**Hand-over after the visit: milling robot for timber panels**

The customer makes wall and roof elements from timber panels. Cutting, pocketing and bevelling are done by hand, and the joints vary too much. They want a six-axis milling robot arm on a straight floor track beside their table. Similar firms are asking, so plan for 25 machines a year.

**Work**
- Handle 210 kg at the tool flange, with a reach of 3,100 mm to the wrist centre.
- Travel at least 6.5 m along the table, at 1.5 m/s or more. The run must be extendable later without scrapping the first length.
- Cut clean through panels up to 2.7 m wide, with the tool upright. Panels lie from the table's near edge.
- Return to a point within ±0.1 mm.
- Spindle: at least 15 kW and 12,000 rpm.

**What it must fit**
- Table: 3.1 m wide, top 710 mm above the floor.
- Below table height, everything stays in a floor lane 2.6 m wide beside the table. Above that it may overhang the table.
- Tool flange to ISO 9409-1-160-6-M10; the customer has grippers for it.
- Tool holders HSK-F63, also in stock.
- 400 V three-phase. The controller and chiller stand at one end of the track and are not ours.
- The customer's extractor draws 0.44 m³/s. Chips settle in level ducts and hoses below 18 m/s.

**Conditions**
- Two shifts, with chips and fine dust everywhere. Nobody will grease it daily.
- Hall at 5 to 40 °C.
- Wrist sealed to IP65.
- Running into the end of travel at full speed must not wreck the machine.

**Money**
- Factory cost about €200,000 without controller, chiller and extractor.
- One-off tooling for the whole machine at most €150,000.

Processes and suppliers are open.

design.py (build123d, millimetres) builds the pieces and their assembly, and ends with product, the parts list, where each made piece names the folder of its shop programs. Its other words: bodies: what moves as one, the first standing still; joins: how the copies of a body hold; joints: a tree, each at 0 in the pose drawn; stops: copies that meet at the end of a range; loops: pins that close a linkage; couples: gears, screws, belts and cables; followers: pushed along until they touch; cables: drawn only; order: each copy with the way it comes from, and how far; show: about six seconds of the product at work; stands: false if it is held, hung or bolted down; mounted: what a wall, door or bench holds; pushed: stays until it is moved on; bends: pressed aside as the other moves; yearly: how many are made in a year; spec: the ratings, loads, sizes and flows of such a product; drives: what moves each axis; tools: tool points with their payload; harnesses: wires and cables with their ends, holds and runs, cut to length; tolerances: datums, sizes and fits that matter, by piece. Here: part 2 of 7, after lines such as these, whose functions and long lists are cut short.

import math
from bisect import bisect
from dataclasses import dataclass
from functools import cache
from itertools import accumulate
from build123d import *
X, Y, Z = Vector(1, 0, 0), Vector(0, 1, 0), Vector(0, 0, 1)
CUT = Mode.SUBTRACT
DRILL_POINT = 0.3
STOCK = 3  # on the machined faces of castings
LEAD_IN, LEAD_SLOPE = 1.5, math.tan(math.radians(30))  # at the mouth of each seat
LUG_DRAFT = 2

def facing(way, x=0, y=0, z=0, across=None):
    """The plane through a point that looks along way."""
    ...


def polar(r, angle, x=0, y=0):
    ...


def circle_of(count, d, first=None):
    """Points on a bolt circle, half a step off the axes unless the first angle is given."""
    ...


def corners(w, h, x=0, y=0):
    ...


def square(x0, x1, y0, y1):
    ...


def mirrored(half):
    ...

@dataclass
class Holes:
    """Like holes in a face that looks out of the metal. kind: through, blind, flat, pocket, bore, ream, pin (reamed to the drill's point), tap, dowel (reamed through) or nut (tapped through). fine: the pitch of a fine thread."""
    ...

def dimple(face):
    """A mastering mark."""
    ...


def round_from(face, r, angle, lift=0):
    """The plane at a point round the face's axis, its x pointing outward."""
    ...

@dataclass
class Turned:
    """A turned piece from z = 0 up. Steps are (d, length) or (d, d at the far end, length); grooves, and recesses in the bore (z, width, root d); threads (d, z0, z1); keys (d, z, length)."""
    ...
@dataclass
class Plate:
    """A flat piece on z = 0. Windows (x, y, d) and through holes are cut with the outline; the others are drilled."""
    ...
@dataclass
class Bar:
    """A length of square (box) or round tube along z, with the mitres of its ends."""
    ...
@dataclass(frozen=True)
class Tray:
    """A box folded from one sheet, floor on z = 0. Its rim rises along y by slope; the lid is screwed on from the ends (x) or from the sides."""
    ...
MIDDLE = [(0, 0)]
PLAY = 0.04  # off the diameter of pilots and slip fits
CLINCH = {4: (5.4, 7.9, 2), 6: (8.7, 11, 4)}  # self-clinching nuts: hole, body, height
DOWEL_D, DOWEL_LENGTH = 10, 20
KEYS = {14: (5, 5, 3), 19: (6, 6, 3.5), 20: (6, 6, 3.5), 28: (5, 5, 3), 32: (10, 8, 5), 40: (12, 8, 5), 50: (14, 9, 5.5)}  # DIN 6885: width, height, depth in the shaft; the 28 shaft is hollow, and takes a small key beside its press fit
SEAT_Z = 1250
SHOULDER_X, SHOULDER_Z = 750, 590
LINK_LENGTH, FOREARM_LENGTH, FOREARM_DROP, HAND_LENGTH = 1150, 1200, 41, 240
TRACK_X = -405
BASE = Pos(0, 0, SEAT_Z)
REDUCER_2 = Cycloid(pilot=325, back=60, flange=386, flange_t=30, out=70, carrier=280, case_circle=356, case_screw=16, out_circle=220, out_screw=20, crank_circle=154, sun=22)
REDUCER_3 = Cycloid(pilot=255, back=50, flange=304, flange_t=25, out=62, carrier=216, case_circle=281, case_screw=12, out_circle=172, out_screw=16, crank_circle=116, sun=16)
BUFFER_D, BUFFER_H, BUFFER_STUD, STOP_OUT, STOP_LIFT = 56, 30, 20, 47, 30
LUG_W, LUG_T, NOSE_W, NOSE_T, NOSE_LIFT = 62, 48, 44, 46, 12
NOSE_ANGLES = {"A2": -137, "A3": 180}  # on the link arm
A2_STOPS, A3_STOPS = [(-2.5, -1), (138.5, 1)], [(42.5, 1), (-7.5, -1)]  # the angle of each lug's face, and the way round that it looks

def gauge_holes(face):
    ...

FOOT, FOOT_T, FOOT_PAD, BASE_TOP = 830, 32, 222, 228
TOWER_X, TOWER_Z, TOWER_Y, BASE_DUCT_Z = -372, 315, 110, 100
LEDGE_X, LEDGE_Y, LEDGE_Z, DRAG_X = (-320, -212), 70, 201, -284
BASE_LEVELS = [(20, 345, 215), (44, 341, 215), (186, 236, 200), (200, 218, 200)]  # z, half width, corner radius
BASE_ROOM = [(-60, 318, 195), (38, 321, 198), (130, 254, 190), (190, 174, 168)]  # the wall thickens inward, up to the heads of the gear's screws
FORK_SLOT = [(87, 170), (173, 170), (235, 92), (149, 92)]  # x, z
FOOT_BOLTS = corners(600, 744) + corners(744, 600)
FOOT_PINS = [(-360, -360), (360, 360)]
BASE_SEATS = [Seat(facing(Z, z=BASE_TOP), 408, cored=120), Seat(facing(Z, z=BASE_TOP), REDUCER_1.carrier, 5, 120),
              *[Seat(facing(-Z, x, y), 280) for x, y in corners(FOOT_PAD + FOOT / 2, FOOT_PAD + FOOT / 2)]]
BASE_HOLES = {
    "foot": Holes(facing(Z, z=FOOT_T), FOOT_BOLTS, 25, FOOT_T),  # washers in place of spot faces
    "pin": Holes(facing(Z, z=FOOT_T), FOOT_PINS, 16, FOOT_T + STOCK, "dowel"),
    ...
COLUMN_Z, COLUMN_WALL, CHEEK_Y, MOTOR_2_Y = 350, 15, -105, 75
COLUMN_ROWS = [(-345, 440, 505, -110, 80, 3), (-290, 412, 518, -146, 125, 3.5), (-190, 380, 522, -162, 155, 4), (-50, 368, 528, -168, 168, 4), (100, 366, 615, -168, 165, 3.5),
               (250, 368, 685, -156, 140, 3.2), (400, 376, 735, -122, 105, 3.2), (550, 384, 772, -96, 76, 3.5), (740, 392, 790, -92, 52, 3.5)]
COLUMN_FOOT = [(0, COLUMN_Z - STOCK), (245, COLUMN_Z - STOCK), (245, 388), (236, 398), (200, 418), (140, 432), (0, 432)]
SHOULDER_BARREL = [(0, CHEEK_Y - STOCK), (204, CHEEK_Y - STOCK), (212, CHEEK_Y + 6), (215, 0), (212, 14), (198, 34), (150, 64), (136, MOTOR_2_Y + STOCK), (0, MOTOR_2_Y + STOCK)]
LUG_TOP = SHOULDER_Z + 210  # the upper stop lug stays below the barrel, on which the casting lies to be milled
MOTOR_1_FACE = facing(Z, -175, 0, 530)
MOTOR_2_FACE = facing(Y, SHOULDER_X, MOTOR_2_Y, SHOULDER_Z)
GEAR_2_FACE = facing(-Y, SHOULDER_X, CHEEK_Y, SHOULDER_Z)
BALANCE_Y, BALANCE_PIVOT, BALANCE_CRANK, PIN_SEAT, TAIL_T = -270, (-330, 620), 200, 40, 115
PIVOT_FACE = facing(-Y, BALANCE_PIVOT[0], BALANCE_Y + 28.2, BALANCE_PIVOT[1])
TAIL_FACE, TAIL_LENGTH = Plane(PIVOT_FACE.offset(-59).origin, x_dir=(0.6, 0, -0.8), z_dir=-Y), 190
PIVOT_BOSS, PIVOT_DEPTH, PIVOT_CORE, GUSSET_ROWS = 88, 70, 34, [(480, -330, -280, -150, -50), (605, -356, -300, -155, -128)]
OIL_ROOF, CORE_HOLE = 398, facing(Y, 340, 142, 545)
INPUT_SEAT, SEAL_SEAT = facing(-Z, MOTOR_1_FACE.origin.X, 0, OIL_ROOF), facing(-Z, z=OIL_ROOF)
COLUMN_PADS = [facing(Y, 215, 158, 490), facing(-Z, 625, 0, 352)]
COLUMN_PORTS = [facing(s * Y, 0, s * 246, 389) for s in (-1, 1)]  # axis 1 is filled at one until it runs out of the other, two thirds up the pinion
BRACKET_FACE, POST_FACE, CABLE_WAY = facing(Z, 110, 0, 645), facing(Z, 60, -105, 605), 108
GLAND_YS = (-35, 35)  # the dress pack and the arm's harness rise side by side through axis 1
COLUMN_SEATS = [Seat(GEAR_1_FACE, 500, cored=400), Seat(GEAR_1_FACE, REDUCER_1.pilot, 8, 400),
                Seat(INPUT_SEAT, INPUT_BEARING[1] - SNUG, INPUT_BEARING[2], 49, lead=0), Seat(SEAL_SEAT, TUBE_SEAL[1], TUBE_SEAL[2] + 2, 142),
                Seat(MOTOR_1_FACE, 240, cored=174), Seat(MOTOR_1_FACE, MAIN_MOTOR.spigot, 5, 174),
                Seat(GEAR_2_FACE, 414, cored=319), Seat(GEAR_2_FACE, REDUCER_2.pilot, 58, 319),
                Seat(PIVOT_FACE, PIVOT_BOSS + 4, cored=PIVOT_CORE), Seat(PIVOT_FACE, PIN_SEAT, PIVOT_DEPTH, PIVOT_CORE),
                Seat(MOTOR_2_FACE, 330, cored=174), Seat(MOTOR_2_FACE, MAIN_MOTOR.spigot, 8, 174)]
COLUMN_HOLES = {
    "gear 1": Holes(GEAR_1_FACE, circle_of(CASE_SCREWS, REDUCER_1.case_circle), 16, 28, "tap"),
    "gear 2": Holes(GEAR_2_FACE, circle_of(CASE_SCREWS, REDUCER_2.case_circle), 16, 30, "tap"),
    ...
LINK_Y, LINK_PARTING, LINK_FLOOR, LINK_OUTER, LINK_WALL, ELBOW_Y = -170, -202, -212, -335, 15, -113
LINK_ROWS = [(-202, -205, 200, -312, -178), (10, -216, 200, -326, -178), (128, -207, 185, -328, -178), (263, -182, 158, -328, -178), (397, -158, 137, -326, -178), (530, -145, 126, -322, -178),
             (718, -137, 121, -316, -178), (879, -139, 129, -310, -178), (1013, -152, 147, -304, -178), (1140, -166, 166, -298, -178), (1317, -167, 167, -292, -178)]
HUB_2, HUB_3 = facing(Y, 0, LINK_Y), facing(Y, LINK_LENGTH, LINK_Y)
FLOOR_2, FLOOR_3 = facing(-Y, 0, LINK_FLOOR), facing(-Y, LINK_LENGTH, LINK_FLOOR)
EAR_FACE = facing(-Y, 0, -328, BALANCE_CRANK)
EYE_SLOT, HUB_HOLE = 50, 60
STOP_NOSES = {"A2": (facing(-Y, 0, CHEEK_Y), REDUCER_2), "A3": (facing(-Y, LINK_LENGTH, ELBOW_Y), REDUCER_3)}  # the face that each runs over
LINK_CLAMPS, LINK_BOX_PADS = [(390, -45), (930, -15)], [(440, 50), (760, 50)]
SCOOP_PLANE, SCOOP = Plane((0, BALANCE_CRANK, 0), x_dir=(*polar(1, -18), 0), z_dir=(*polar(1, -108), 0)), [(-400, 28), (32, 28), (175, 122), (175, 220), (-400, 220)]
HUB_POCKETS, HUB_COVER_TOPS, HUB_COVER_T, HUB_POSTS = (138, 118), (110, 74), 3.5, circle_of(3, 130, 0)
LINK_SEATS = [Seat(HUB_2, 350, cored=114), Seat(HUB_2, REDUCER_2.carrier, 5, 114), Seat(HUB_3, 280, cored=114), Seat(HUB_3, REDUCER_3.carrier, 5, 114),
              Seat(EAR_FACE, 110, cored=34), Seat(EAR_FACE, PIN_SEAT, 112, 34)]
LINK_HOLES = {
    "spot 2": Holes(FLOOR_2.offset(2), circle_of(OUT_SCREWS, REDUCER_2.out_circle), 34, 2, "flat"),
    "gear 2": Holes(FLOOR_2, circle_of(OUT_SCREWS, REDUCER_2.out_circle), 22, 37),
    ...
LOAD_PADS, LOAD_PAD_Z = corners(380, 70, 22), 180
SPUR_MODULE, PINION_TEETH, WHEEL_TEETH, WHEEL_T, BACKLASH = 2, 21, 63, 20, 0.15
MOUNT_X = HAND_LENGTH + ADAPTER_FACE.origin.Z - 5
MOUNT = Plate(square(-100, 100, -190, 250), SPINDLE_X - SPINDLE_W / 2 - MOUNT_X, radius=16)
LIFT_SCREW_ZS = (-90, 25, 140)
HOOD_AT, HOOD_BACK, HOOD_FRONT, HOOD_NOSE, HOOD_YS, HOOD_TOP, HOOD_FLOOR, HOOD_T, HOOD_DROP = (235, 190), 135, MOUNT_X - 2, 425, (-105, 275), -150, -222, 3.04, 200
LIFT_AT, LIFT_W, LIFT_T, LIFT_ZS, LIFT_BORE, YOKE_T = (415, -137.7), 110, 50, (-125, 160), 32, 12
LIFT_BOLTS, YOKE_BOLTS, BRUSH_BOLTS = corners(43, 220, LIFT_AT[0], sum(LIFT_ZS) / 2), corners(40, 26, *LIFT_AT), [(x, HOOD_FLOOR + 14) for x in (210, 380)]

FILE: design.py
LIFT_PLATE = Plate(square(MOUNT_X, LIFT_AT[0] + 45, LIFT_ZS[0] + 10, LIFT_ZS[1]), 12.7,
                   [Holes(facing(Z, z=12.7), [(MOUNT_X + MOUNT.t / 2, z) for z in LIFT_SCREW_ZS], 9, 12.7), Holes(facing(Z, z=12.7), LIFT_BOLTS, 8, 12.7, "nut")], [(LIFT_AT[0] - 6, z, 70) for z in (-28, 63)], 8)
HOOD_PIPE, HOOD_W = Bar("tube", 160, 160, 2, 290), HOOD_YS[1] - HOOD_YS[0]
HOOD_PATH = [(HOOD_BACK, HOOD_TOP), (HOOD_BACK, HOOD_FLOOR + 40), (HOOD_BACK + 40, HOOD_FLOOR), (HOOD_FRONT, HOOD_FLOOR)]
HOOD_DRAIN = Holes(facing(Z, z=HOOD_FLOOR + HOOD_T), [(HOOD_AT[0], 0)], 6, HOOD_T)  # lets water out
HOOD_ROOF = Plate([(HOOD_BACK - 3, HOOD_YS[0] - 10), (HOOD_FRONT - 20, HOOD_YS[0] - 10), (HOOD_FRONT + 40, -165), (LIFT_AT[0] + LIFT_W / 2, -165), (LIFT_AT[0] + LIFT_W / 2, HOOD_YS[0] + 2), (HOOD_FRONT, HOOD_YS[0] + 2),
                   (HOOD_FRONT, HOOD_YS[1] + 10), (HOOD_BACK - 3, HOOD_YS[1] + 10)], 6.35, [Holes(facing(Z, z=6.35), YOKE_BOLTS, 6.6, 6.35)], [(*HOOD_AT, HOOD_PIPE.w - 8)], 3)
HOOD_CHEEK = Plate([*[(x - 2, z - 2 * (z < HOOD_TOP)) for x, z in HOOD_PATH[:3]], (HOOD_NOSE - 25, HOOD_FLOOR - 2), (HOOD_NOSE, HOOD_FLOOR + 25), (HOOD_NOSE, HOOD_TOP)], 4.76, [Holes(facing(Z, z=4.76), BRUSH_BOLTS, 5, 4.76, "nut")], radius=2)
HOOD_BAFFLE = Plate(square(-HOOD_YS[0], HOOD_YS[1], HOOD_FLOOR + HOOD_T, HOOD_TOP), HOOD_T, radius=1)  # leaves a mouth of 210 x 69, centred on the cutter

# ---------------------------------------------------------------- track, about its own middle
RACK_MODULE, RACK_W, RACK_BACK, RACK_TEETH, DRIVE_TEETH, RATIO_TRACK = 4, 39, 557, 119, 45, 16
BED_LENGTH = 2 * RACK_TEETH * math.pi * RACK_MODULE  # two racks, so that their pitch runs on from bed to bed
BEDS, TRACK_START = 3, -2900
TRACK_END = TRACK_START + BEDS * BED_LENGTH
TRAVEL = (-1860, 4740)
BED_YS = [TRACK_START + (k + 0.5) * BED_LENGTH for k in range(BEDS)]
HALF_YS = [y + s * BED_LENGTH / 4 for y in BED_YS for s in (-1, 1)]
SLEEPER_GAP, JOINT_GAP, PLATE_T, WEB_T, SLAB_T = 900, 0.5, 19.05, 12.7, 31.5
SLEEPER_YS = [y + s * SLEEPER_GAP / 2 for y in HALF_YS for s in (-1, 1)]
BED_HALF, PIECE_HALF = BED_LENGTH / 2 - JOINT_GAP, BED_LENGTH / 4 - JOINT_GAP
BEAM_X, RAIL_X, RAIL_W, RAIL_H, BLOCK_H = 510, 490, 45, 38, 60
RACK_LINE = RACK_BACK + RACK_W - RACK_MODULE
RAIL_PITCH, RAIL_HOLES = 105, 29  # as the catalogue drills size 45
RAIL_JOINT = -2.5 * RAIL_PITCH  # from the middle of a bed: the rails butt there, and bridge the joints of the beds
RAIL_HOLE_YS = sorted((RAIL_JOINT + RAIL_PITCH * (k - RAIL_HOLES // 2)) % BED_LENGTH - BED_LENGTH / 2 for k in range(RAIL_HOLES))  # the one odd step lies between two rails
RACK_HOLE_YS = [260 * (k - 2.5) for k in range(6)]
SLEEPER = Plate(square(-680, 680, -90, 90), PLATE_T, [Holes(facing(Z, z=PLATE_T), [(-640, 0), (640, 0)], 22, PLATE_T), Holes(facing(Z, z=PLATE_T), [(-645, 55), (645, 55)], 20, PLATE_T, "nut")], radius=10)  # levelled on its screws, anchored and grouted
BEAM = Bar("box", 150, 100, 6, BED_LENGTH - 2 * PLATE_T)
STRIP_W, STRIP_T, SHOULDER_H = 140, 20, 5
STRIP_RIB = (BEAM_X - RACK_BACK, BEAM_X - RAIL_X - RAIL_W / 2)  # left standing as the welded bed is milled: rack and rail lie against its sides
BEAM_TOP, BED_FLANGE_X = SLEEPER.t + BEAM.h, 640
BED_BOLTS, BED_DOWELS = [spot for s in (-1, 1) for spot in corners(200, 50, s * BEAM_X, 70)], [(-330, 70), (330, 70)]
BED_FLANGE = Plate(square(-BED_FLANGE_X, BED_FLANGE_X, SLEEPER.t, BEAM_TOP), PLATE_T, [Holes(facing(Z, z=PLATE_T), BED_BOLTS, 17.5, PLATE_T), Holes(facing(Z, z=PLATE_T), BED_DOWELS, 16, PLATE_T, "dowel")])
RAIL_SPANS = {"Rail": (RAIL_JOINT, RAIL_JOINT + BED_LENGTH), "Short rail": (-BED_HALF, RAIL_JOINT), "End rail": (RAIL_JOINT, BED_HALF)}
RAIL_Z = SLEEPER.t + BEAM.h + STRIP_T
STRIP_HOLES = {"rail": Holes(facing(Z, z=STRIP_T), [(BEAM_X - RAIL_X, y) for y in RAIL_HOLE_YS], 12, STRIP_T, "nut"),
               "rack": Holes(facing(Z, z=STRIP_T), [(BEAM_X - RACK_BACK - 12, y + s * BED_LENGTH / 4) for s in (-1, 1) for y in RACK_HOLE_YS], 10, STRIP_T, "nut")}
RACK_HOLES = [Holes(facing(Z, z=RACK_W), [(-12, y) for y in RACK_HOLE_YS], *size) for size in ((18, 11, "flat"), (11, RACK_W))]
RACK_MARK = dimple(facing(Z, -12, 0, RACK_W))
SHEET_T, SUPPORT_T, BEND_R, COVER_Z = 1.9, 3.04, 4, 500
COVER_PATH = mirrored([(600, 250), (600, 370), (500, COVER_Z)])
COVER_HOLES = Holes(facing(Z, z=COVER_Z), corners(620, SLEEPER_GAP), 9, SHEET_T)
SUPPORT_W, SUPPORT_PATH = 700, [(-25, 0), (25, 0), (25, COVER_Z - SHEET_T - SLEEPER.t), (-25, COVER_Z - SHEET_T - SLEEPER.t)]
SUPPORT_HOLES = Holes(facing(Z, z=SUPPORT_PATH[2][1]), [(0, -310), (0, 310)], CLINCH[6][0], SUPPORT_T)
ABSORBER_D, ABSORBER_STROKE, ABSORBER_Z, END_T = 64, 400, 215, 25.4
END_PLATE = Plate(mirrored([(BED_FLANGE_X, SLEEPER.t), (BED_FLANGE_X, BEAM_TOP), (600, BEAM_TOP), *COVER_PATH[1:3]]), END_T, [Holes(facing(Z, z=END_T), BED_BOLTS, 17.5, END_T), Holes(facing(Z, z=END_T), [(300, 160)], 8, 16, "tap")],
                  [(s * RAIL_X, ABSORBER_Z, ABSORBER_D + 1) for s in (-1, 1)])
DUCT_X, DUCT_LENGTH = -1435, 2600
DUCT_PATH = [(205, 500), (205, 550), (-205, 550), (-205, 0), (205, 0), (205, 70)]
DUCT_HOLES = Holes(facing(Z, z=SHEET_T), [(140, -1000), (140, 1000)], 13.5, SHEET_T)
DUCT_ROOM = DUCT_PATH[1][1] - 2 * SHEET_T
DUCT_RIB = Plate([(8, 0), (116, 0), (116, DUCT_ROOM), (8, DUCT_ROOM), (0, DUCT_ROOM - 8), (0, 8)], 4.76, radius=1)  # props the roof beside the chain
CHAIN_SCREWS, CHAIN_TONGUE = [(-44, 34), (44, 34)], 4
CHAIN_FOOT = Plate(square(-60, 60, -60, 60), WEB_T, [Holes(facing(Z, z=WEB_T), MIDDLE, 12, WEB_T, "nut"), Holes(facing(Z, z=WEB_T), CHAIN_SCREWS, 8, WEB_T, "nut")])
DUCT_YS = [TRACK_START + (k + 0.5) * DUCT_LENGTH for k in range(BEDS)]
SUCTION_X, SUCTION_D, SUCTION_Z, SUCTION_START = -1850, 160, 255, TRACK_START - 200  # 0.44 m3/s: 30 m/s in the hood's mouth, 25 in the hose and 21 in the duct
SUCTION_TOP, SUCTION_WALL, SUCTION_LENGTH, SUCTION_FLANGE, SUCTION_FLANGE_T = 365, 3, 3060, 220, 6
SUCTION_BOLTS = [polar(96, a) for a in (0, 180, 270)]
SHUTTLE_W, SHUTTLE_L, LIP_TOP = 48, 460, 412  # the trolley's nose, which parts the lips

# ---------------------------------------------------------------- carriage and pedestal
CARRIAGE_W, CARRIAGE_L, DECK_Z = 770, 620, 630
FOOT_Z = RAIL_Z + BLOCK_H
LEG_Z, UNDER_DECK = FOOT_Z + SLAB_T, DECK_Z - PLATE_T
BLOCK_YS, BLOCK_BOLTS = (-480, 0, 480), corners(100, 80)
DRIVE_X, DRIVE_Y = -RACK_LINE - RACK_MODULE * DRIVE_TEETH / 2, 860
DRIVE_BOLTS = [(x, y) for x in (-755, -650) for y in (655, 698)]
STRIKERS = (-580, DRIVE_Y + 10)  # the runner's ends meet the absorbers a full stroke before the pinion leaves the rack
RUNNER_T, BLOCK_W, TRACK_GAUGE = 38.1, 120, (-RACK_BACK - 12, 690)
BLOCK_SHOULDERS = {1: RAIL_X + BLOCK_W / 2, -1: RAIL_X + BLOCK_W / 2 + 1}  # milled in the welded carriage: the blocks on the drive's side lie against theirs, the others float
# A distributor on each runner meters oil to its three blocks: a hose each, through the portal's leg and under the cover's skirt, to an elbow over the block's top port
OIL_X, OIL_PITCH, OIL_HOSE, OIL_LIFT, DISTRIBUTOR_Y, BLOCK_PORT_Y = 692, 16, 6, 16, -690, 72
DISTRIBUTOR_HOLES = Holes(facing(Z, z=36), [(-22, -6), (22, -6)], 6.6, 36)
OIL_CLIPS = [(-520,), (-480, -40), (-480, -20, 440)]  # along the hose of each block


def oil_holes(side):
    top, placed = facing(Z, z=RUNNER_T), lambda spots: [(-side * x, y) for x, y in spots]
    ports = placed([(RAIL_X, y + BLOCK_PORT_Y) for y in BLOCK_YS])
    return {"elbow": Holes(top, ports, 8, 10, "tap", 1), "way": Holes(top, ports, 5, RUNNER_T),
            "distributor": Holes(top, placed([(OIL_X + u, DISTRIBUTOR_Y + v) for u, v in DISTRIBUTOR_HOLES.spots]), 6, 12, "tap"),
            "clip": Holes(top, placed([(OIL_X + OIL_PITCH * (k - 1), y) for k, ys in enumerate(OIL_CLIPS) for y in ys]), 6, 12, "tap")}


def runner(side):
    """On the drive's side (1) or the far side (-1). The threads at its corners take the lifting eyes."""
    top, placed = facing(Z, z=RUNNER_T), lambda spots: [(side * x, y) for x, y in spots]
    drive = [Holes(top, DRIVE_BOLTS, 16, RUNNER_T, "nut"), *gauge_holes(facing(Z, *TRACK_GAUGE, RUNNER_T)).values()]
    return Plate(placed([(-790, -720), (-608, -720), (-608, STRIKERS[0]), (-415, STRIKERS[0]), (-415, STRIKERS[1]), (-560, STRIKERS[1]), (-560, 720), (-790, 720)]), RUNNER_T,
                 [Holes(top, placed([(u - RAIL_X, v + y) for y in BLOCK_YS for u, v in BLOCK_BOLTS]), 13.5, RUNNER_T), Holes(top, placed([(-755, -680), (-700, 676)]), 16, RUNNER_T, "nut"), *drive * (side > 0)], radius=8)


OIL_WAY = [(-OIL_X - 28, LEG_Z), (-OIL_X - 28, LEG_Z + 22), (-OIL_X - 20, LEG_Z + 30), (20 - OIL_X, LEG_Z + 30), (28 - OIL_X, LEG_Z + 22), (28 - OIL_X, LEG_Z)]
PORTAL = Plate([*mirrored([(CARRIAGE_W, LEG_Z), (CARRIAGE_W, UNDER_DECK)]), *mirrored([*OIL_WAY, (-615, LEG_Z), (-615, 376), (-508, COVER_Z + 16)])], PLATE_T,
               [Holes(facing(Z, z=PLATE_T), mirrored([(-OIL_X, 500)]), 6, PLATE_T, "nut")], radius=1)
FEED_Y, FEED_X, FEED_Z = 150, -990, 440
SIDE_PLATE = Plate(square(PLATE_T - CARRIAGE_L, CARRIAGE_L - PLATE_T, LEG_Z, UNDER_DECK), WEB_T, windows=[(FEED_Y, FEED_Z, 130)], radius=1)
DECK_RIB = Plate(square(PLATE_T - CARRIAGE_L, CARRIAGE_L - PLATE_T, COVER_Z + 16, UNDER_DECK), PLATE_T, radius=1)  # under the pedestal's ends
PEDESTAL_Y, PEDESTAL_X, HEAD_X, HEAD_Z = 430, (-860, -60), (-925, 410), 1010
PEDESTAL_BOLTS = [(x, s * (PEDESTAL_Y + 36)) for x in (-820, -600, -320, -100) for s in (-1, 1)]
CABINET_AT, CABINET_SIZE, CABINET_BOLTS = (-1205, -185), (510, 430, 540), corners(120, 320, -1060, -185)
# Carriage and pedestal are stress-relieved after welding. Then the deck's two pads, the strips under the sole and those on the seat plate are milled, each pair in one setting, flat within 0.1
PAD_T, SOLE_T, SEAT_T, SOLE_STRIP, SEAT_STRIP = 10, 22.5, 35, 390, 215  # as milled; the strips lie outside these y
DECK_PAD = Plate(square(PEDESTAL_X[0] - 20, PEDESTAL_X[1] + 20, -50, 50), WEB_T, [Holes(facing(Z, z=WEB_T), [(x, 0) for x, _ in PEDESTAL_BOLTS[::2]], 22, WEB_T)], radius=10)
DECK = Plate(square(TRACK_X - CARRIAGE_W, TRACK_X + CARRIAGE_W, -CARRIAGE_L, CARRIAGE_L), PLATE_T,
             [Holes(facing(Z, z=PLATE_T), PEDESTAL_BOLTS, 20, PLATE_T, "nut"), Holes(facing(Z, z=PLATE_T), CABINET_BOLTS, 8, PLATE_T, "nut"), Holes(facing(Z, z=PLATE_T), [(-908, y) for y in (-330, 100, 530)], 6, PLATE_T, "nut"),
              Holes(facing(Z, z=PLATE_T), [(-830, -585), (110, -585)], 6, PLATE_T, "nut")], [(FEED_X, FEED_Y, 130)])
SOLE = Plate(square(PEDESTAL_X[0] - 20, PEDESTAL_X[1] + 20, -PEDESTAL_Y - 70, PEDESTAL_Y + 70), END_T, [Holes(facing(Z, z=END_T), PEDESTAL_BOLTS, 22, END_T)], [(sum(PEDESTAL_X) / 2, 0, 600)], 10)
SOLE_TOP, UNDER_SEAT = DECK_Z + PAD_T + SOLE_T, SEAT_Z - SEAT_T
RIGGER_Z, RIGGER_W, RIGGER_BOLTS = 1080, 60, (-890, -800)
STRUT_ANGLE, STRUT_X, STRUT_REACH = 36, -1150, 490  # to the screw that holds the strut's foot on the cheek; its head goes in through the tube's outer wall
PUMP_AT, PUMP_SIZE, VALVES_AT, VALVES_SIZE = (-315, 845), (354, 140, 300), (-420, 1095), (264, 60, 84)
CHEEK = Plate([(PEDESTAL_X[0], SOLE_TOP), (PEDESTAL_X[1], SOLE_TOP), (PEDESTAL_X[1], HEAD_Z - 50), (PEDESTAL_X[1] + 50, HEAD_Z), (HEAD_X[1], HEAD_Z), (HEAD_X[1], UNDER_SEAT), (HEAD_X[0], UNDER_SEAT), (HEAD_X[0], HEAD_Z), (PEDESTAL_X[0], HEAD_Z - 120)], PLATE_T,
              [Holes(facing(Z, z=PLATE_T), [(x, RIGGER_Z) for x in RIGGER_BOLTS], 16, PLATE_T, "nut"),
               Holes(facing(Z, z=PLATE_T), [(x + s * w, z) for (x, z), w in ((PUMP_AT, 195), (VALVES_AT, 150)) for s in (-1, 1)], 8, PLATE_T, "nut"),
               Holes(facing(Z, z=PLATE_T), [polar(STRUT_REACH, -STRUT_ANGLE, STRUT_X, RIGGER_Z - RIGGER_W / 2)], 12, PLATE_T, "nut")])
WEB_Y = PEDESTAL_Y - PLATE_T
WEB = Plate(square(-WEB_Y, WEB_Y, SOLE_TOP, UNDER_SEAT), WEB_T, [Holes(facing(Z, z=WEB_T), [(FEED_Y, 860)], 12, WEB_T, "nut"), Holes(facing(Z, z=WEB_T), [(FEED_Y + 170, 1100)], 8, WEB_T, "nut"),
             Holes(facing(Z, z=WEB_T), [(GLAND_YS[0], 1070)], 12, WEB_T, "nut")], [(GLAND_YS[0], 925, 130)])
NOSE_WEB = Plate(square(-WEB_Y, WEB_Y, HEAD_Z, UNDER_SEAT), WEB_T)
DRESS_CLAMP_AT, DRESS_HOLE = (-850, -260), (-690, -260, 110)
SEAT_PLATE = Plate(square(HEAD_X[0] - 5, HEAD_X[1] + 10, -PEDESTAL_Y - 10, PEDESTAL_Y + 10), RUNNER_T,
                   [Holes(facing(Z, z=RUNNER_T), corners(900, 300, -260), 16, RUNNER_T, "nut")], [DRESS_HOLE, (0, GLAND_YS[0], 90)], 16)  # threads for the lifting eyes
SEAT_HOLES = {use: Holes(facing(Z, z=SEAT_T), spots, d, SEAT_T, kind) for use, spots, d, kind in (("foot", FOOT_BOLTS, 24, "nut"), ("pin", FOOT_PINS, 16, "dowel"), ("clamp", [DRESS_CLAMP_AT], 12, "nut"))}
DRIVE_PLATE = Plate(square(-790, -606, 630, 950), 25, radius=12)
DRIVE_FACE = facing(Z, DRIVE_X, DRIVE_Y, DRIVE_PLATE.t)
DRIVE_PLATE_HOLES = {"pilot": Holes(DRIVE_FACE, MIDDLE, 100, DRIVE_PLATE.t + 1, "bore"), "gearbox": Holes(DRIVE_FACE, circle_of(4, 165), 12, DRIVE_PLATE.t, "nut"),
                     "runner": Holes(facing(Z, z=DRIVE_PLATE.t), DRIVE_BOLTS, 18, DRIVE_PLATE.t),  # the plate slides on these screws to set the backlash
                     "brush": Holes(DRIVE_FACE, [(0, -89)], 12, DRIVE_PLATE.t, "nut")}
GEARBOX_H, PINION_DROP = 230, 114
DRIVE_PINION = Turned([(RACK_MODULE * (DRIVE_TEETH + 2), 40), (80, 20)], [(40, 60)])
PINION_WASHER = Turned([(56, 10)], [(17.5, 10)])
TOW_Y, TOW_Z, CHAIN_END_Y = -400, 420, 1150
CHAIN_R, CHAIN_BEND_Y = (TOW_Z - SHEET_T) / 2, -1550
CHAIN_LENGTH = CHAIN_END_Y + TOW_Y - 2 * CHAIN_BEND_Y + math.pi * CHAIN_R
TOW_PLATE = Plate(square(DUCT_X - 60, TRACK_X - CARRIAGE_W, TOW_Y - 80, TOW_Y + 80), WEB_T, [Holes(facing(Z, z=WEB_T), [(DUCT_X, TOW_Y)], 12, WEB_T, "nut"), Holes(facing(Z, DUCT_X, TOW_Y, WEB_T), CHAIN_SCREWS, 8, WEB_T, "nut")])

# ---------------------------------------------------------------- dust extraction
HOSE_D = 150
RIGGER_Y = PEDESTAL_Y + RIGGER_W / 2
MAST_X, MAST_KNEE, MAST_LEAN, BOOM_Z = -1370, 3160, 3, 4300


def outrigger(x0):
    """Along +x from x0, bolted to a cheek."""
    return Bar("box", RIGGER_W, RIGGER_W, 4, RIGGER_BOLTS[1] + 40 - x0, holes=[Holes(facing(X, RIGGER_W / 2, across=Z), [(x - x0, 0) for x in RIGGER_BOLTS], 26, RIGGER_W)])


CRUSH_SLEEVE = Turned([(26 - PLAY, RIGGER_W)], [(17.5, RIGGER_W)])
RISER_Z = 960
RISER = Bar("tube", 160, 160, 2, 330)
RISER_RING, RISER_RING_ZS = Plate(circle_of(8, 206), 6.35, windows=[(0, 0, RISER.w + 0.4)], radius=60), (180, 250)  # they stiffen it where the hose pulls
TROLLEY_FLOAT = 10  # the riser tows the trolley by a loose spigot, so that duct and track need not be parallel
FRONT_RIGGER, REAR_RIGGER = outrigger(SUCTION_X + RISER.w / 2), outrigger(MAST_X - 50)
MAST = Bar("box", RIGGER_W, RIGGER_W, 4, MAST_KNEE - RIGGER_Z - RIGGER_W / 2, (0, -MAST_LEAN / 2))
MAST_TOP = Bar("box", RIGGER_W, RIGGER_W, 4, 1400, (MAST_LEAN / 2, 0))  # leans toward the robot
BOOM_W, STAY_RISE = 25, 220
BOOM_X, BOOM_Y = MAST_X + (BOOM_Z - MAST_KNEE) * math.tan(math.radians(MAST_LEAN)) + RIGGER_W / 2 / math.cos(math.radians(MAST_LEAN)), RIGGER_Y - 9
BOOM = Bar("box", BOOM_W, BOOM_W, 2, 560, (-MAST_LEAN, 0))
STAY_X = BOOM_X + (STAY_RISE + BOOM_W / 2) * math.tan(math.radians(MAST_LEAN)) + STAY_RISE
BOOM_STAY = Bar("box", BOOM_W, BOOM_W, 2, STAY_RISE * math.sqrt(2), (45, -45 + MAST_LEAN))
MAST_BRACE = Bar("box", 40, 40, 3, 500 * math.sqrt(2), (45, -45))
STRUT_W, STRUT_WALL = 40, 3
STRUT = Bar("box", STRUT_W, STRUT_W, STRUT_WALL, STRUT_REACH + 30, (90 - STRUT_ANGLE, 0), [Holes(facing(Y, 0, STRUT_W / 2, STRUT_REACH), MIDDLE, *size) for size in ((13.5, STRUT_W), (20, STRUT_WALL))])
HOSE_RING = Bar("tube", 160, 160, 2, 25)
MAST_RINGS, BOOM_RINGS = (1925, 3085), (-1140, -750)
GUIDE_X, GUIDE_Y, GUIDE_H = (-250, 380), (-118, -46), 124
BRACKET_T = 6.35
CARRIER = Plate(square(-330, 460, GUIDE_Y[0], -GUIDE_Y[0]), BRACKET_T, [Holes(facing(Z, z=BRACKET_T), LOAD_PADS, 11, BRACKET_T), Holes(facing(Z, z=BRACKET_T), [(x, 70) for x in (-20, 150)], 6, BRACKET_T, "nut"),
                 Holes(facing(-Z), [(x, -sum(GUIDE_Y) / 2) for x in (GUIDE_X[0] + 15, GUIDE_X[1] - 15)], 9, BRACKET_T),
                 Holes(facing(Z, z=BRACKET_T), [(x, sum(GUIDE_Y) / 2) for x in (GUIDE_X[0] - 56, GUIDE_X[1] + 56)], 12, BRACKET_T, "nut")], [(-240, 45, 90), (-80, 0, 100), (65, 0, 100), (305, 35, 130)], 20)
GUIDE_HOLES = Holes(facing(-Z), CARRIER.holes[2].spots, 8, 18, "nut")
CARRIER_TOP = LOAD_PAD_Z + CARRIER.t
PIPE = Bar("tube", 160, 160, 2, 860)
PIPE_START, PIPE_TILT, SADDLE_XS = (-428, 40, 468), 4, (-300, 400)
STRAP_X, STRAP_W = 50, 300
STRAP_PATH = [(90, SHEET_T), (GUIDE_Y[1] + SHEET_T, SHEET_T), (GUIDE_Y[1] + SHEET_T, GUIDE_H + SHEET_T), (GUIDE_Y[0] - SHEET_T, GUIDE_H + SHEET_T), (GUIDE_Y[0] - SHEET_T, 74)]
STRAP_HOLES = Holes(facing(Z, z=SHEET_T), [(v, STRAP_X - u) for u, v in CARRIER.holes[1].spots], 7, SHEET_T)
GUIDE_COVER = Plate(square(-STRAP_W / 2, STRAP_W / 2, 4, STRAP_PATH[-1][1] + 24), SHEET_T)  # the strap's outer side, welded on its lip


def saddle(x):
    high = PIPE_START[2] - (x - PIPE_START[0]) * math.tan(math.radians(PIPE_TILT)) - CARRIER_TOP
    return Plate(mirrored([(45, 0), (45, high - 96), (96, high - 45), (96, high + 45), (45, high + 96)]), CARRIER.t, windows=[(0, high, PIPE.w + 1)])


# ---------------------------------------------------------------- boxes and electrics
BOX_T, BOX_R, LID_DEEP, LID_SCREW_Z = 1.9, 2, 30, 20
CORNER_GAP = BOX_T + 0.2  # the walls meet edge to edge; the seam sealer that closes the corners is left out
PLUG_BOX, VALVE_BOX, TERMINAL_BOX = Tray(400, 280, 160, slope=26), Tray(420, 280, 140, endways=False), Tray(300, 190, 120, endways=False)
PLUG_BOX_AT = BASE * BASE_HOLES["box"].face.location
BOARD_SIZE, BOARD_AT, BOARD_LIFT, BOARD_T = (180, 90), (0, -48), 12, 1.6
BOARD_SCREWS = corners(168, 78) + [(0, -39), (0, 39)]
RESOLVER_XS, RESOLVER_Y, RESOLVER_D = [26 * (k - 2.5) for k in range(6)], -30, 5.4  # their sockets on the board, and their cables
SCREEN_Y, SCREEN_W, SCREEN_PATH = 0, 16, mirrored([(-132, 0), (-104, 0), (-104, 48)])  # a bare bridge over the board, earthed by its standoffs
SCREEN_FEET = Holes(facing(Z, z=SUPPORT_T), [(-123, 0), (123, 0)], 3.4, SUPPORT_T)
SCREEN_HOLES = Holes(facing(Z, z=SCREEN_PATH[2][1] + SUPPORT_T), [(x, 0) for x in RESOLVER_XS], 4, SUPPORT_T, "nut")
GLAND, DATA_THREAD, GLAND_BORE, BRAID_BORE = 50, 20, 39, 31  # M50 and M20 to EN 60423
DUCT_SPOT = (0, BASE_HOLES["box"].face.origin.Z - BASE_DUCT_Z)
PLUG_BOX_HOLES = {"tower": Holes(facing(Z, z=BOX_T), BASE_HOLES["box"].spots, 9, BOX_T), "duct": Holes(facing(Z, z=BOX_T), [DUCT_SPOT], GLAND + 0.5, BOX_T),
                  "board": Holes(facing(Z, *BOARD_AT, BOX_T), BOARD_SCREWS, 4.2, BOX_T), "screens": Holes(facing(Z, 0, SCREEN_Y, BOX_T), SCREEN_FEET.spots, 4.2, BOX_T),
                  "motors": Holes(facing(X, PLUG_BOX.w / 2, DUCT_SPOT[1], 105), MIDDLE, GLAND + 0.5, BOX_T), "data": Holes(facing(X, PLUG_BOX.w / 2, -20, 85), MIDDLE, DATA_THREAD + 0.5, BOX_T)}
CABLE_BRACKET = Plate([(-42, -76), (40, -76), (130, -20), (130, 20), (40, 76), (-42, 76)], 4.76, [Holes(facing(Z, z=4.76), [(BRACKET_FACE.origin.X, 0)], 13.5, 4.76)], [(0, y, GLAND + 0.5) for y in GLAND_YS], 16)
VALVE_BOX_AT, TERMINAL_BOX_AT, BOX_PLATE_Y = (515, 290), (940, 228), -425  # the plate stands off the link arm, clear of the counterbalance and of the elbow's loop
WAY_Z, WAY_LIFT = 250, 60  # where the dress pack passes through both


def way_holes(tray, middle):
    return {f"gland {k}": Holes(facing(s * X, s * tray.w / 2, WAY_Z - middle[1], WAY_LIFT), MIDDLE, GLAND + 0.5, BOX_T) for k, s in enumerate((-1, 1))}


VALVE_BOX_HOLES = {"floor": Holes(facing(Z, z=BOX_T), corners(320, 130, 0, -40), 7, BOX_T), **way_holes(VALVE_BOX, VALVE_BOX_AT)}
TERMINAL_BOX_HOLES = {"floor": Holes(facing(Z, z=BOX_T), corners(200, 70, 0, 0), 7, BOX_T), **way_holes(TERMINAL_BOX, TERMINAL_BOX_AT)}
BOX_PLATE_T, SPACER_Z = 4.76, 235
BOX_PLATE = Plate([(335, 165), (1060, 172), (1060, 284), (760, 284), (695, 335), (335, 335)], BOX_PLATE_T,
                  [Holes(facing(Z, *middle, BOX_PLATE_T), holes["floor"].spots, 6, BOX_PLATE_T, "nut") for middle, holes in ((VALVE_BOX_AT, VALVE_BOX_HOLES), (TERMINAL_BOX_AT, TERMINAL_BOX_HOLES))],
                  [(520, 250, 100), (635, 250, 100), (940, 228, 70)], 12)
BOX_FOOT = Plate(square(-35, 35, 20, SPACER_Z + 30), WEB_T, [Holes(facing(Z, z=WEB_T), [(0, LINK_BOX_PADS[0][1])], 13.5, WEB_T)], radius=12)
BOX_SPACER = Bar("box", 40, 40, 4, LINK_Y - BOX_PLATE_Y)
# The whip rides on the column, on a bracket that is cranked over the base's stop and plug box: so the dress pack follows axis 1 all round
WHIP_AT, WHIP_PAD_Z = (-830, TAIL_FACE.origin.Y - PLATE_T / 2), 190
WHIP_BRACKET = Plate([(-176, 468), (-248, 564), (-300, 500), (-535, 440), (-705, WHIP_PAD_Z), (-810, WHIP_PAD_Z), (-810, WHIP_PAD_Z - 32), (-675, WHIP_PAD_Z - 32), (-505, 385), (-212, 424)], PLATE_T,
                     [Holes(facing(Z, z=PLATE_T), [(p.position.X, p.position.Z) for p in COLUMN_HOLES["whip"].places()], 13.5, PLATE_T), Holes(facing(-Z), [(-490, -420)], 12, PLATE_T, "nut")], radius=10)
WHIP_PAD = Plate(square(-42, 105, -42, 42), PLATE_T, [Holes(facing(Z, z=PLATE_T), MIDDLE, 16, PLATE_T, "nut")], radius=30)
ELBOW_LUG_AT = (255, 100)
ELBOW_LUG = Plate(mirrored([(40, LOAD_PAD_Z - ELBOW_LUG_AT[1]), (22, -22)]), WEB_T, [Holes(facing(Z, z=WEB_T), MIDDLE, 12, WEB_T, "nut")], radius=2)
LOOP_Y, CHAIN_H = -385, 100
CLAMP_BORES = {"Conduit clamp": 48, "Chain clamp": 56, "Feed clamp": 56, "Bell clamp": 26, "Tool clamp": 26, "Elbow clamp": 48, "Axis clamp": 48, "Guide ring": 64}
CLAMP_HEIGHTS = {"Conduit clamp": LINK_OUTER - LOOP_Y, "Chain clamp": CHAIN_H / 2, "Feed clamp": PEDESTAL_X[0] + 15 - FEED_X, "Bell clamp": 56, "Tool clamp": 220, "Elbow clamp": GUIDE_Y[0] - LOOP_Y,
                 "Axis clamp": 15 - PEDESTAL_X[1], "Guide ring": 295}
BELL_R, BELL_LIP, BELL_WAIST = 30, 10, 8  # the mouths of the clamps on forearm, wrist and tool keep the dress pack from kinking


# ================================================================ features
def spin(profile, face=Plane.XY, mode=Mode.ADD):
    """Revolves a profile of (r, z) about the face's normal."""
    with BuildSketch(Plane(face.origin, x_dir=face.x_dir, z_dir=-face.y_dir)) as half:
        Polygon(*profile, align=None)
    revolve(half.sketch, Axis(face.origin, face.z_dir), mode=mode)


def disc(d, z0, z1, face=Plane.XY, spots=MIDDLE, mode=Mode.ADD):
    with Locations(*[face.location * Pos(u, v, (z0 + z1) / 2) for u, v in spots]):
        Cylinder(d / 2, abs(z1 - z0), mode=mode)


def boss(d, height, face, spots=MIDDLE, draft=4, mode=Mode.ADD):
    """A drafted boss, d across at the face, that grows down from it."""
    with Locations(*[face.location * Pos(u, v, -height / 2) for u, v in spots]):
        Cone(d / 2 + height * math.tan(math.radians(draft)), d / 2, height, mode=mode)


def block(x0, x1, y0, y1, z0, z1, mode=Mode.ADD):
    with Locations(((x0 + x1) / 2, (y0 + y1) / 2, (z0 + z1) / 2)):
        Box(abs(x1 - x0), abs(y1 - y0), abs(z1 - z0), mode=mode)


def outline(points, radius=0):
    area = sum(a[0] * b[1] - b[0] * a[1] for a, b in zip(points, [*points[1:], points[0]]))
    with BuildSketch() as shape:
        Polygon(*(points if area > 0 else points[::-1]), align=None)
        if radius:
            fillet(shape.vertices(), radius)
    return shape.sketch


def oblong(x0, x1, y0, y1, radius=0):
    return outline(square(x0, x1, y0, y1), radius)


def egg(r0, r1, span):
    """Two circles, at the origin and at x = span, and their tangents."""
    a = math.degrees(math.acos((r0 - r1) / span))
    with BuildSketch() as shape:
        with BuildLine():
            ThreePointArc(polar(r0, a), (-r0, 0), polar(r0, -a))
            Line(polar(r0, -a), polar(r1, -a, span))
            ThreePointArc(polar(r1, -a, span), (span + r1, 0), polar(r1, a, span))
            Line(polar(r1, a, span), polar(r0, a))
        make_face()
    return shape.sketch


def prism(sketch, z0, z1, face=Plane.XY, mode=Mode.ADD):
    extrude(face.offset(z0) * sketch, z1 - z0, dir=face.z_dir, mode=mode)

def stack(levels, face=Plane.XY, mode=Mode.ADD):
    """A drafted solid through (height, sketch) levels."""
    loft([face.offset(z) * sketch for z, sketch in levels], ruled=True, mode=mode)


def hole_profile(h):
    r = h.d / 2
    if h.kind in ("through", "dowel", "nut", "flat", "pocket", "bore"):
        return [(0, 0), *dict.fromkeys([(r + h.lead * LEAD_SLOPE, 0), (r, -h.lead)]), (r, -h.depth), (0, -h.depth)]
    d, end = {"tap": (h.core, h.depth + 2 * h.pitch), "ream": (h.d - 0.4, h.depth + 1), "blind": (h.d, h.depth), "pin": (h.d, h.depth)}[h.kind]
    return [(0, 0), (r, 0), *dict.fromkeys([(r, -h.depth), (d / 2, -h.depth), (d / 2, -end)]), (0, -end - DRILL_POINT * d)]


def drill(*patterns):
    tools = []
    for holes in patterns:
        bit = Solid.revolve(Face(Wire.make_polygon([(r, 0, z) for r, z in hole_profile(holes)])), 360, Axis.Z)
        tools += [bit.moved(place) for place in holes.places()]
    add(tools, mode=CUT)


def mill(*seats):
    for seat in seats:
        disc(seat.d, -seat.depth, seat.stock + 2, seat.face, mode=CUT)
        if seat.depth and seat.lead:
            spin([(0, -seat.lead), (seat.d / 2, -seat.lead), (seat.d / 2 + seat.lead * LEAD_SLOPE, 0), (0, 0)], seat.face, CUT)


def lug(plane, x0, x1, y0, y1, z0, z1, mode=Mode.ADD):
    """Drafted toward z1; its sizes hold in the plane."""
    lean = math.copysign(math.tan(math.radians(LUG_DRAFT)), z1 - z0)
    stack([(z, oblong(x0 + z * lean, x1 - z * lean, y0 + z * lean, y1 - z * lean, 3)) for z in (z0, z1)], plane, mode)


def stop_lugs(face, c, stops, root=0, mode=Mode.ADD):
    """Each grows from y = root, is tied to the reducer's seat below its face, and stands free beside the reducer."""
    for angle, way in stops:
        plane, sides = round_from(face, c.stop_r, angle, STOP_LIFT), sorted((0, -way * LUG_T))
        lug(plane, -LUG_W / 2, LUG_W / 2, *sides, plane.origin.Y - root, BUFFER_D / 2 + 2, mode)
        lug(plane, -LUG_W, 0, *sides, plane.origin.Y - root, -STOP_LIFT - 2, mode)


def dowel_slot(face, r, d=DOWEL_D, length=DOWEL_LENGTH):
    """Takes a dowel across the radius only, so that the pilot alone centres."""
    with BuildSketch() as slot, Locations((r, 0)):
        SlotOverall(d + 1, d + PLAY / 2)
    prism(slot.sketch, -length / 2 - 1, 0, face, CUT)


def keyway(d, z0, z1):
    """Through a hub on a shaft of d, toward +x."""
    w, h, deep = KEYS[d]
    block(0, d / 2 + h - deep + 0.3, -w / 2, w / 2, z0, z1, CUT)


def key(d, z, length, mode=Mode.ADD):
    """The key in a shaft of d, toward +x; cut, it is its seat."""
    w, h, deep = KEYS[d]
    with BuildSketch() as slot:
        SlotOverall(length, w)
    prism(slot.sketch, d / 2 - deep, d / 2 - deep + h, facing(X, z=z, across=Z), mode)


def flank(module, teeth, backlash, radii):
    """Half the angle of an involute tooth at each radius, in degrees."""
    pitch = module * teeth / 2
    base = pitch * math.cos(math.radians(20))
    involute = lambda r: math.tan(math.acos(min(base / r, 1))) - math.acos(min(base / r, 1))
    return [math.degrees((math.pi * module / 2 - backlash) / (2 * pitch) + involute(pitch) - involute(r)) for r in radii]


def spur(module, teeth, over):
    """The outline of a spur gear, a tooth on +x, drawn on past the tips by over."""
    root, tip = module * (teeth / 2 - 1.25), module * (teeth / 2 + 1) + over
    radii = [root + (tip - root) * k / 5 for k in range(6)]
    half = flank(module, teeth, BACKLASH, radii)
    step, edges = 360 / teeth, []
    with BuildSketch() as gear:
        for k in range(teeth):
            a = k * step
            with BuildLine(mode=Mode.PRIVATE) as tooth:
                Spline([polar(r, a - h) for r, h in zip(radii, half)])
                ThreePointArc(polar(tip, a - half[-1]), polar(tip, a), polar(tip, a + half[-1]))
                Spline([polar(r, a + h) for r, h in zip(radii, half)][::-1])
                ThreePointArc(polar(root, a + half[0]), polar(root, a + step / 2), polar(root, a + step - half[0]))
            edges += tooth.edges()
        make_face(edges)
    return gear.sketch


def folded(path, t, radius):
    """The section of a sheet that lies to the left of path, with that inside radius at each bend."""
    points = [Vector(*p) for p in path]
    ways = [(b - a).normalized() for a, b in zip(points, points[1:])]
    turns = list(zip([ways[0], *ways], [*ways, ways[-1]]))
    other = [p + Z.cross(a + b) * (t / (1 + a.dot(b))) for p, (a, b) in zip(points, turns)]
    with BuildSketch() as shape:
        Polygon(*points, *other[::-1], align=None)
        for p, q, (a, b) in list(zip(points, other, turns))[1:-1]:
            for corner, r in zip((p, q), (radius + t, radius) if a.cross(b).Z > 0 else (radius, radius + t)):
                fillet(shape.vertices().sort_by_distance(corner)[0], r)
    return shape.sketch


def rib(x, z0, z1, y0, y1, near, far, parting):
    """The outline across a casting at x: tallest at the parting, from which both halves lean in by the draft."""
    z, half, edges = (z0 + z1) / 2, (z1 - z0) / 2, []
    for wide, power in ((y0 - parting, near), (y1 - parting, far)):
        lean = math.tan(math.radians(1.5)) * abs(wide)
        turns = [k * math.pi / 200 for k in range(201)]
        rise = [math.sin(t) ** (2 / power) if 0 < k < 200 else 0 for k, t in enumerate(turns)]
        fine = [Vector(x, parting + wide * r, z + (half - lean * r) * math.copysign(abs(math.cos(t)) ** (2 / power), math.cos(t))) for t, r in zip(turns, rise)]
        run = [0, *accumulate((b - a).length for a, b in zip(fine, fine[1:]))]
        spots = [(bisect(run, s) - 1, s) for s in (run[-1] * k / 12 for k in range(1, 12))]
        points = [fine[0], *(fine[i] + (fine[i + 1] - fine[i]) * ((s - run[i]) / (run[i + 1] - run[i])) for i, s in spots), fine[-1]]
        ways = [Vector(0, way * wide, -lean).normalized() * (run[-1] / 12) for way in (1, -1)]
        edges.append(Edge.make_spline(points, ways, parameters=list(range(13)), scale=False))
    return Wire(edges)


def even(rows, count):
    """Rows at even steps, on curves that pass through the given ones and never overshoot them."""
    steps = [math.hypot(b[0] - a[0], max(abs(v - u) for u, v in zip(a[1:5], b[1:5]))) for a, b in zip(rows, rows[1:])]
    rates = [[(v - u) / h for u, v in zip(a, b)] for a, b, h in zip(rows, rows[1:], steps)]
    slopes = [rates[0], *([2 * p * q / (p + q) if p * q > 0 else 0 for p, q in zip(a, b)] for a, b in zip(rates, rates[1:])), rates[-1]]
    out = []
    for i in range(count):
        s, k = i * sum(steps) / (count - 1), 0
        while k < len(steps) - 1 and s > steps[k]:
            s, k = s - steps[k], k + 1
        t, h = s / steps[k], steps[k]
        out.append([(1 + 2 * t) * (1 - t) ** 2 * a + t * (1 - t) ** 2 * h * p + t * t * (3 - 2 * t) * b + t * t * (t - 1) * h * q for a, b, p, q in zip(rows[k], rows[k + 1], slopes[k], slopes[k + 1])])
    return out


def flowing(rows, wall=0, parting=0, count=14):
    """A smooth solid through rows (x, z0, z1, y0, y1, fullness on the near side and, if it differs, the far side); with wall, the room inside it."""
    rows = [(r[0], r[1] + wall, r[2] - wall, r[3] + wall, r[4] - wall, r[5], r[-1]) for r in rows]
    return Solid.make_loft([rib(*r, parting) for r in even(rows, count)])


def round_end(row, depth):
    """Rows that close a link round its axis, from the tip inward."""
    x, z0, z1, y0, y1 = row
    narrow = lambda y, f: LINK_PARTING + (y - LINK_PARTING) * (1 - 1.3 * (1 - f) ** 4)
    return [(x + depth * (1 - math.sqrt(1 - f * f)), z0 * f, z1 * f, narrow(y0, f), narrow(y1, f)) for f in (0.14, 0.2, 0.3, 0.4, 0.5, 0.6, 0.7, 0.8, 0.87, 0.93, 0.97, 0.99)]


# ================================================================ castings: each is its skin, less its cores, milled and drilled
def casting(skin, cores, seats, holes):
    with BuildPart() as piece:
        add(skin)
        for core in cores:
            add(core, mode=CUT)
        mill(*seats)
        drill(*holes.values())
    return piece.part


@cache
def base_skin():
    half = FOOT / 2
    with BuildPart() as skin:
        stack([(12, oblong(-half, half, -half, half, 60)), (FOOT_T, oblong(1 - half, half - 1, 1 - half, half - 1, 59))])
        for turn in range(0, 360, 90):
            stack([(-STOCK, oblong(FOOT_PAD + 4, half - 3, FOOT_PAD + 4, half - 3, 57)), (12, oblong(FOOT_PAD, half - 1, FOOT_PAD, half - 1, 59))], Plane.XY.rotated((0, 0, turn)))
        stack([(z, oblong(-w, w, -w, w, r)) for z, w, r in BASE_LEVELS])
        boss(398, 36, facing(Z, z=BASE_TOP + STOCK))
        stack([(FOOT_T - 2, oblong(300, 366, -26, 26, 16)), (196, oblong(200, 250, -16, 16, 12))])
        stack([(FOOT_T - 2, oblong(TOWER_X, -290, -122, 122, 12)), (225, oblong(TOWER_X, -322, -114, 114, 12)), (TOWER_Z + STOCK, oblong(TOWER_X, -328, -TOWER_Y, TOWER_Y, 12))])
        stack([(FOOT_T - 2, oblong(-340, -200, -76, 76, 8)), (LEDGE_Z + STOCK, oblong(-336, LEDGE_X[1], -LEDGE_Y, LEDGE_Y, 8))])
    return skin.part


@cache
def base_cores():
    with BuildPart() as core:
        stack([(z, oblong(-w, w, -w, w, r)) for z, w, r in BASE_ROOM])
        boss(118, 110, facing(Z, z=BASE_TOP + 60), draft=1)
        for s in (-1, 1):
            prism(outline([(s * x, z) for x, z in FORK_SLOT], 12), -340, 340, facing(-Y))
        disc(76, 200, 400, facing(-X, z=BASE_DUCT_Z))
    return [core.part]


def make_base():
    with BuildPart() as piece:
        add(casting(base_skin(), base_cores(), BASE_SEATS, BASE_HOLES))
        for xs, z in (((TOWER_X - 1, LEDGE_X[0]), TOWER_Z), ((LEDGE_X[0], LEDGE_X[1] + 2), LEDGE_Z)):
            block(*xs, -TOWER_Y - 20, TOWER_Y + 20, z, z + 20, CUT)
    return piece.part


def column_bosses(mode):
    spin(COLUMN_FOOT, mode=mode)
    spin(SHOULDER_BARREL, facing(Y, SHOULDER_X, 0, SHOULDER_Z), mode)
    spin([(0, STOCK), (119, STOCK), (121, -32), (104, -40), (52, -56), (52, -120), (0, -120)], MOTOR_1_FACE, mode)
    for pad in COLUMN_PADS:
        boss(36, 62, pad, mode=mode)
    boss(40, 50, BRACKET_FACE, mode=mode)
    boss(30, 62, POST_FACE, mode=mode)
    boss(142, 68, CORE_HOLE, mode=mode)


@cache
def column_skin():
    with BuildPart() as skin:
        add(flowing(COLUMN_ROWS))
        column_bosses(Mode.ADD)
        stack([(59 - TAIL_T, egg(72, 62, TAIL_LENGTH)), (-9, egg(70, 60, TAIL_LENGTH)), (0, egg(61, 51, TAIL_LENGTH))], TAIL_FACE)
        boss(32, 30, MOTOR_2_FACE.offset(STOCK), COLUMN_HOLES["oil"].spots, 10)
        for port in COLUMN_PORTS:
            boss(28, 44, port)
        boss(PIVOT_BOSS, 66, PIVOT_FACE.offset(STOCK), draft=3)
        stack([(z, oblong(*sides, 12)) for z, *sides in GUSSET_ROWS])
        stop_lugs(GEAR_2_FACE, REDUCER_2, A2_STOPS)
        stack([(y, oblong(530, 630, LUG_TOP - y / 20, LUG_TOP + 30)) for y in (-4, 190)], facing(-Y), CUT)
    return skin.part


@cache
def column_cores():
    with BuildPart() as room:
        add(flowing(COLUMN_ROWS[1:-1] + [(640, 388, 782, -95, 64, 3.5)], COLUMN_WALL))
        column_bosses(CUT)
        stop_lugs(GEAR_2_FACE, REDUCER_2, A2_STOPS[1:], -55, CUT)
        disc(CABLE_WAY + 22, 495, 640, mode=CUT)  # the collar that guides the cables
        spin([(0, 280), (200, 280), (200, OIL_ROOF - 6), (190, OIL_ROOF), (71, OIL_ROOF), (71, 470), (CABLE_WAY / 2, 490), (CABLE_WAY / 2, 720), (0, 720)])
        spin([(0, 60), (87, 60), (87, -22), (35, -38), (35, -96), (24.5, -106), (24.5, -140), (0, -140)], MOTOR_1_FACE)
        spin([(0, 41), (29.5, 41), (29.5, 0.5), (24.5, -6), (0, -6)], INPUT_SEAT)  # the way in for the needle bearing
        boss(110, 160, CORE_HOLE.offset(78), draft=2)
    with BuildPart() as chamber:
        spin([(0, 60), (157, 60), (159.5, STOCK), (159.5, -55), (190, -66), (190, -112), (150, -128), (75, -144), (75, -165), (87, -166), (87, -190), (85, -240), (0, -240)], GEAR_2_FACE)
    with BuildPart() as pivot:
        disc(PIVOT_CORE, STOCK / 2 - PIVOT_DEPTH, 30, PIVOT_FACE)
    return [room.part, chamber.part, pivot.part]


def make_rotating_column():
    return casting(column_skin(), column_cores(), COLUMN_SEATS, COLUMN_HOLES)


def link_bosses(mode):
    boss(30, 44, facing(-Y, y=LINK_OUTER), LINK_CLAMPS, 6, mode)
    boss(30, 32, LINK_HOLES["box"].face, LINK_HOLES["box"].spots, 6, mode)


def scoop(floor=Plane.XY, sunk=0):
    prism(outline([(s + sunk / 2, h - sunk) for s, h in SCOOP], 30), -300, 500, Plane(floor.location * SCOOP_PLANE.location), CUT)


@cache
def link_skin():
    rows = round_end(LINK_ROWS[0], 202) + LINK_ROWS[1:-1] + round_end(LINK_ROWS[-1], -167)[::-1]
    with BuildPart() as skin:
        add(flowing([(*r, 4.5, 6) for r in rows], parting=LINK_PARTING, count=44))
        scoop(FLOOR_2)
        ear = Plane(EAR_FACE.origin, x_dir=(0.8, 0, -0.6), z_dir=-Y)
        stack([(-152, egg(54, 66, 150)), (EAR_FACE.origin.Y - LINK_PARTING, egg(60, 72, 150)), (-22, egg(57, 68, 150)), (-6, egg(46, 50, 150))], ear)
        boss(78, 14, EAR_FACE.offset(STOCK), draft=20)
        boss(320, 30, HUB_2.offset(STOCK), draft=12)
        boss(250, 30, HUB_3.offset(STOCK), draft=12)
        stack([(z, egg(100 + w, 36 + w, REDUCER_2.stop_r - 4)) for z, w in ((-21, 0), (0, 4), (17, 0))], round_from(facing(-Y, y=LINK_PARTING), 0, NOSE_ANGLES["A2"]))
        for axis, (face, c) in STOP_NOSES.items():
            plane = round_from(face, c.stop_r, NOSE_ANGLES[axis], STOP_LIFT)
            lug(plane, -NOSE_W / 2, NOSE_W / 2, -NOSE_T / 2, NOSE_T / 2, plane.origin.Y - LINK_PARTING, NOSE_LIFT - STOP_LIFT)
        link_bosses(Mode.ADD)
        spin([(0, -18), (20, -18), (23, 0), (20, 22), (0, 22)], facing(-Y, LINK_LENGTH + 168, LINK_PARTING))  # the lug at its tip
    return skin.part


@cache
def link_cores():
    with BuildPart() as core:
        add(flowing([(*r, 4.5, 4.5) for r in [(90, -208, 170, -326, -178), (190, -196, 155, -328, -178), *LINK_ROWS[3:9]]], LINK_WALL, -250, 10))
        link_bosses(CUT)
        boss(110, 16, facing(-Y, LINK_LENGTH - REDUCER_3.stop_r, -204), draft=45, mode=CUT)  # a pad behind the stop nose
        disc(316, -30, 130, FLOOR_2, mode=CUT)
        for floor, r in zip((FLOOR_2, FLOOR_3), HUB_POCKETS):
            spin([(0, -80), (58, -80), (60, -45), (58, -30), (HUB_HOLE / 2, -28), (HUB_HOLE / 2, 2), (r - 8, 2), (r, 10), (r + 5, 125), (r + 3, 170), (0, 170)], floor)
        for x0, x1 in ((100, 230), (980, 1080)):
            prism(oblong(-278, -224, -60, 60, 20), x0, x1, facing(X))
    with BuildPart() as slot:
        fan = outline([(-130, -120), (-5, -120), (50, -60), (250, 80), (-130, 110)], 30)
        prism(fan, -EYE_SLOT / 2, EYE_SLOT / 2, facing(-Y, 0, BALANCE_Y, BALANCE_CRANK))
        disc(34, -113, 30, EAR_FACE)
    return [core.part, slot.part]


def make_link_arm():
    return casting(link_skin(), link_cores(), LINK_SEATS, LINK_HOLES)
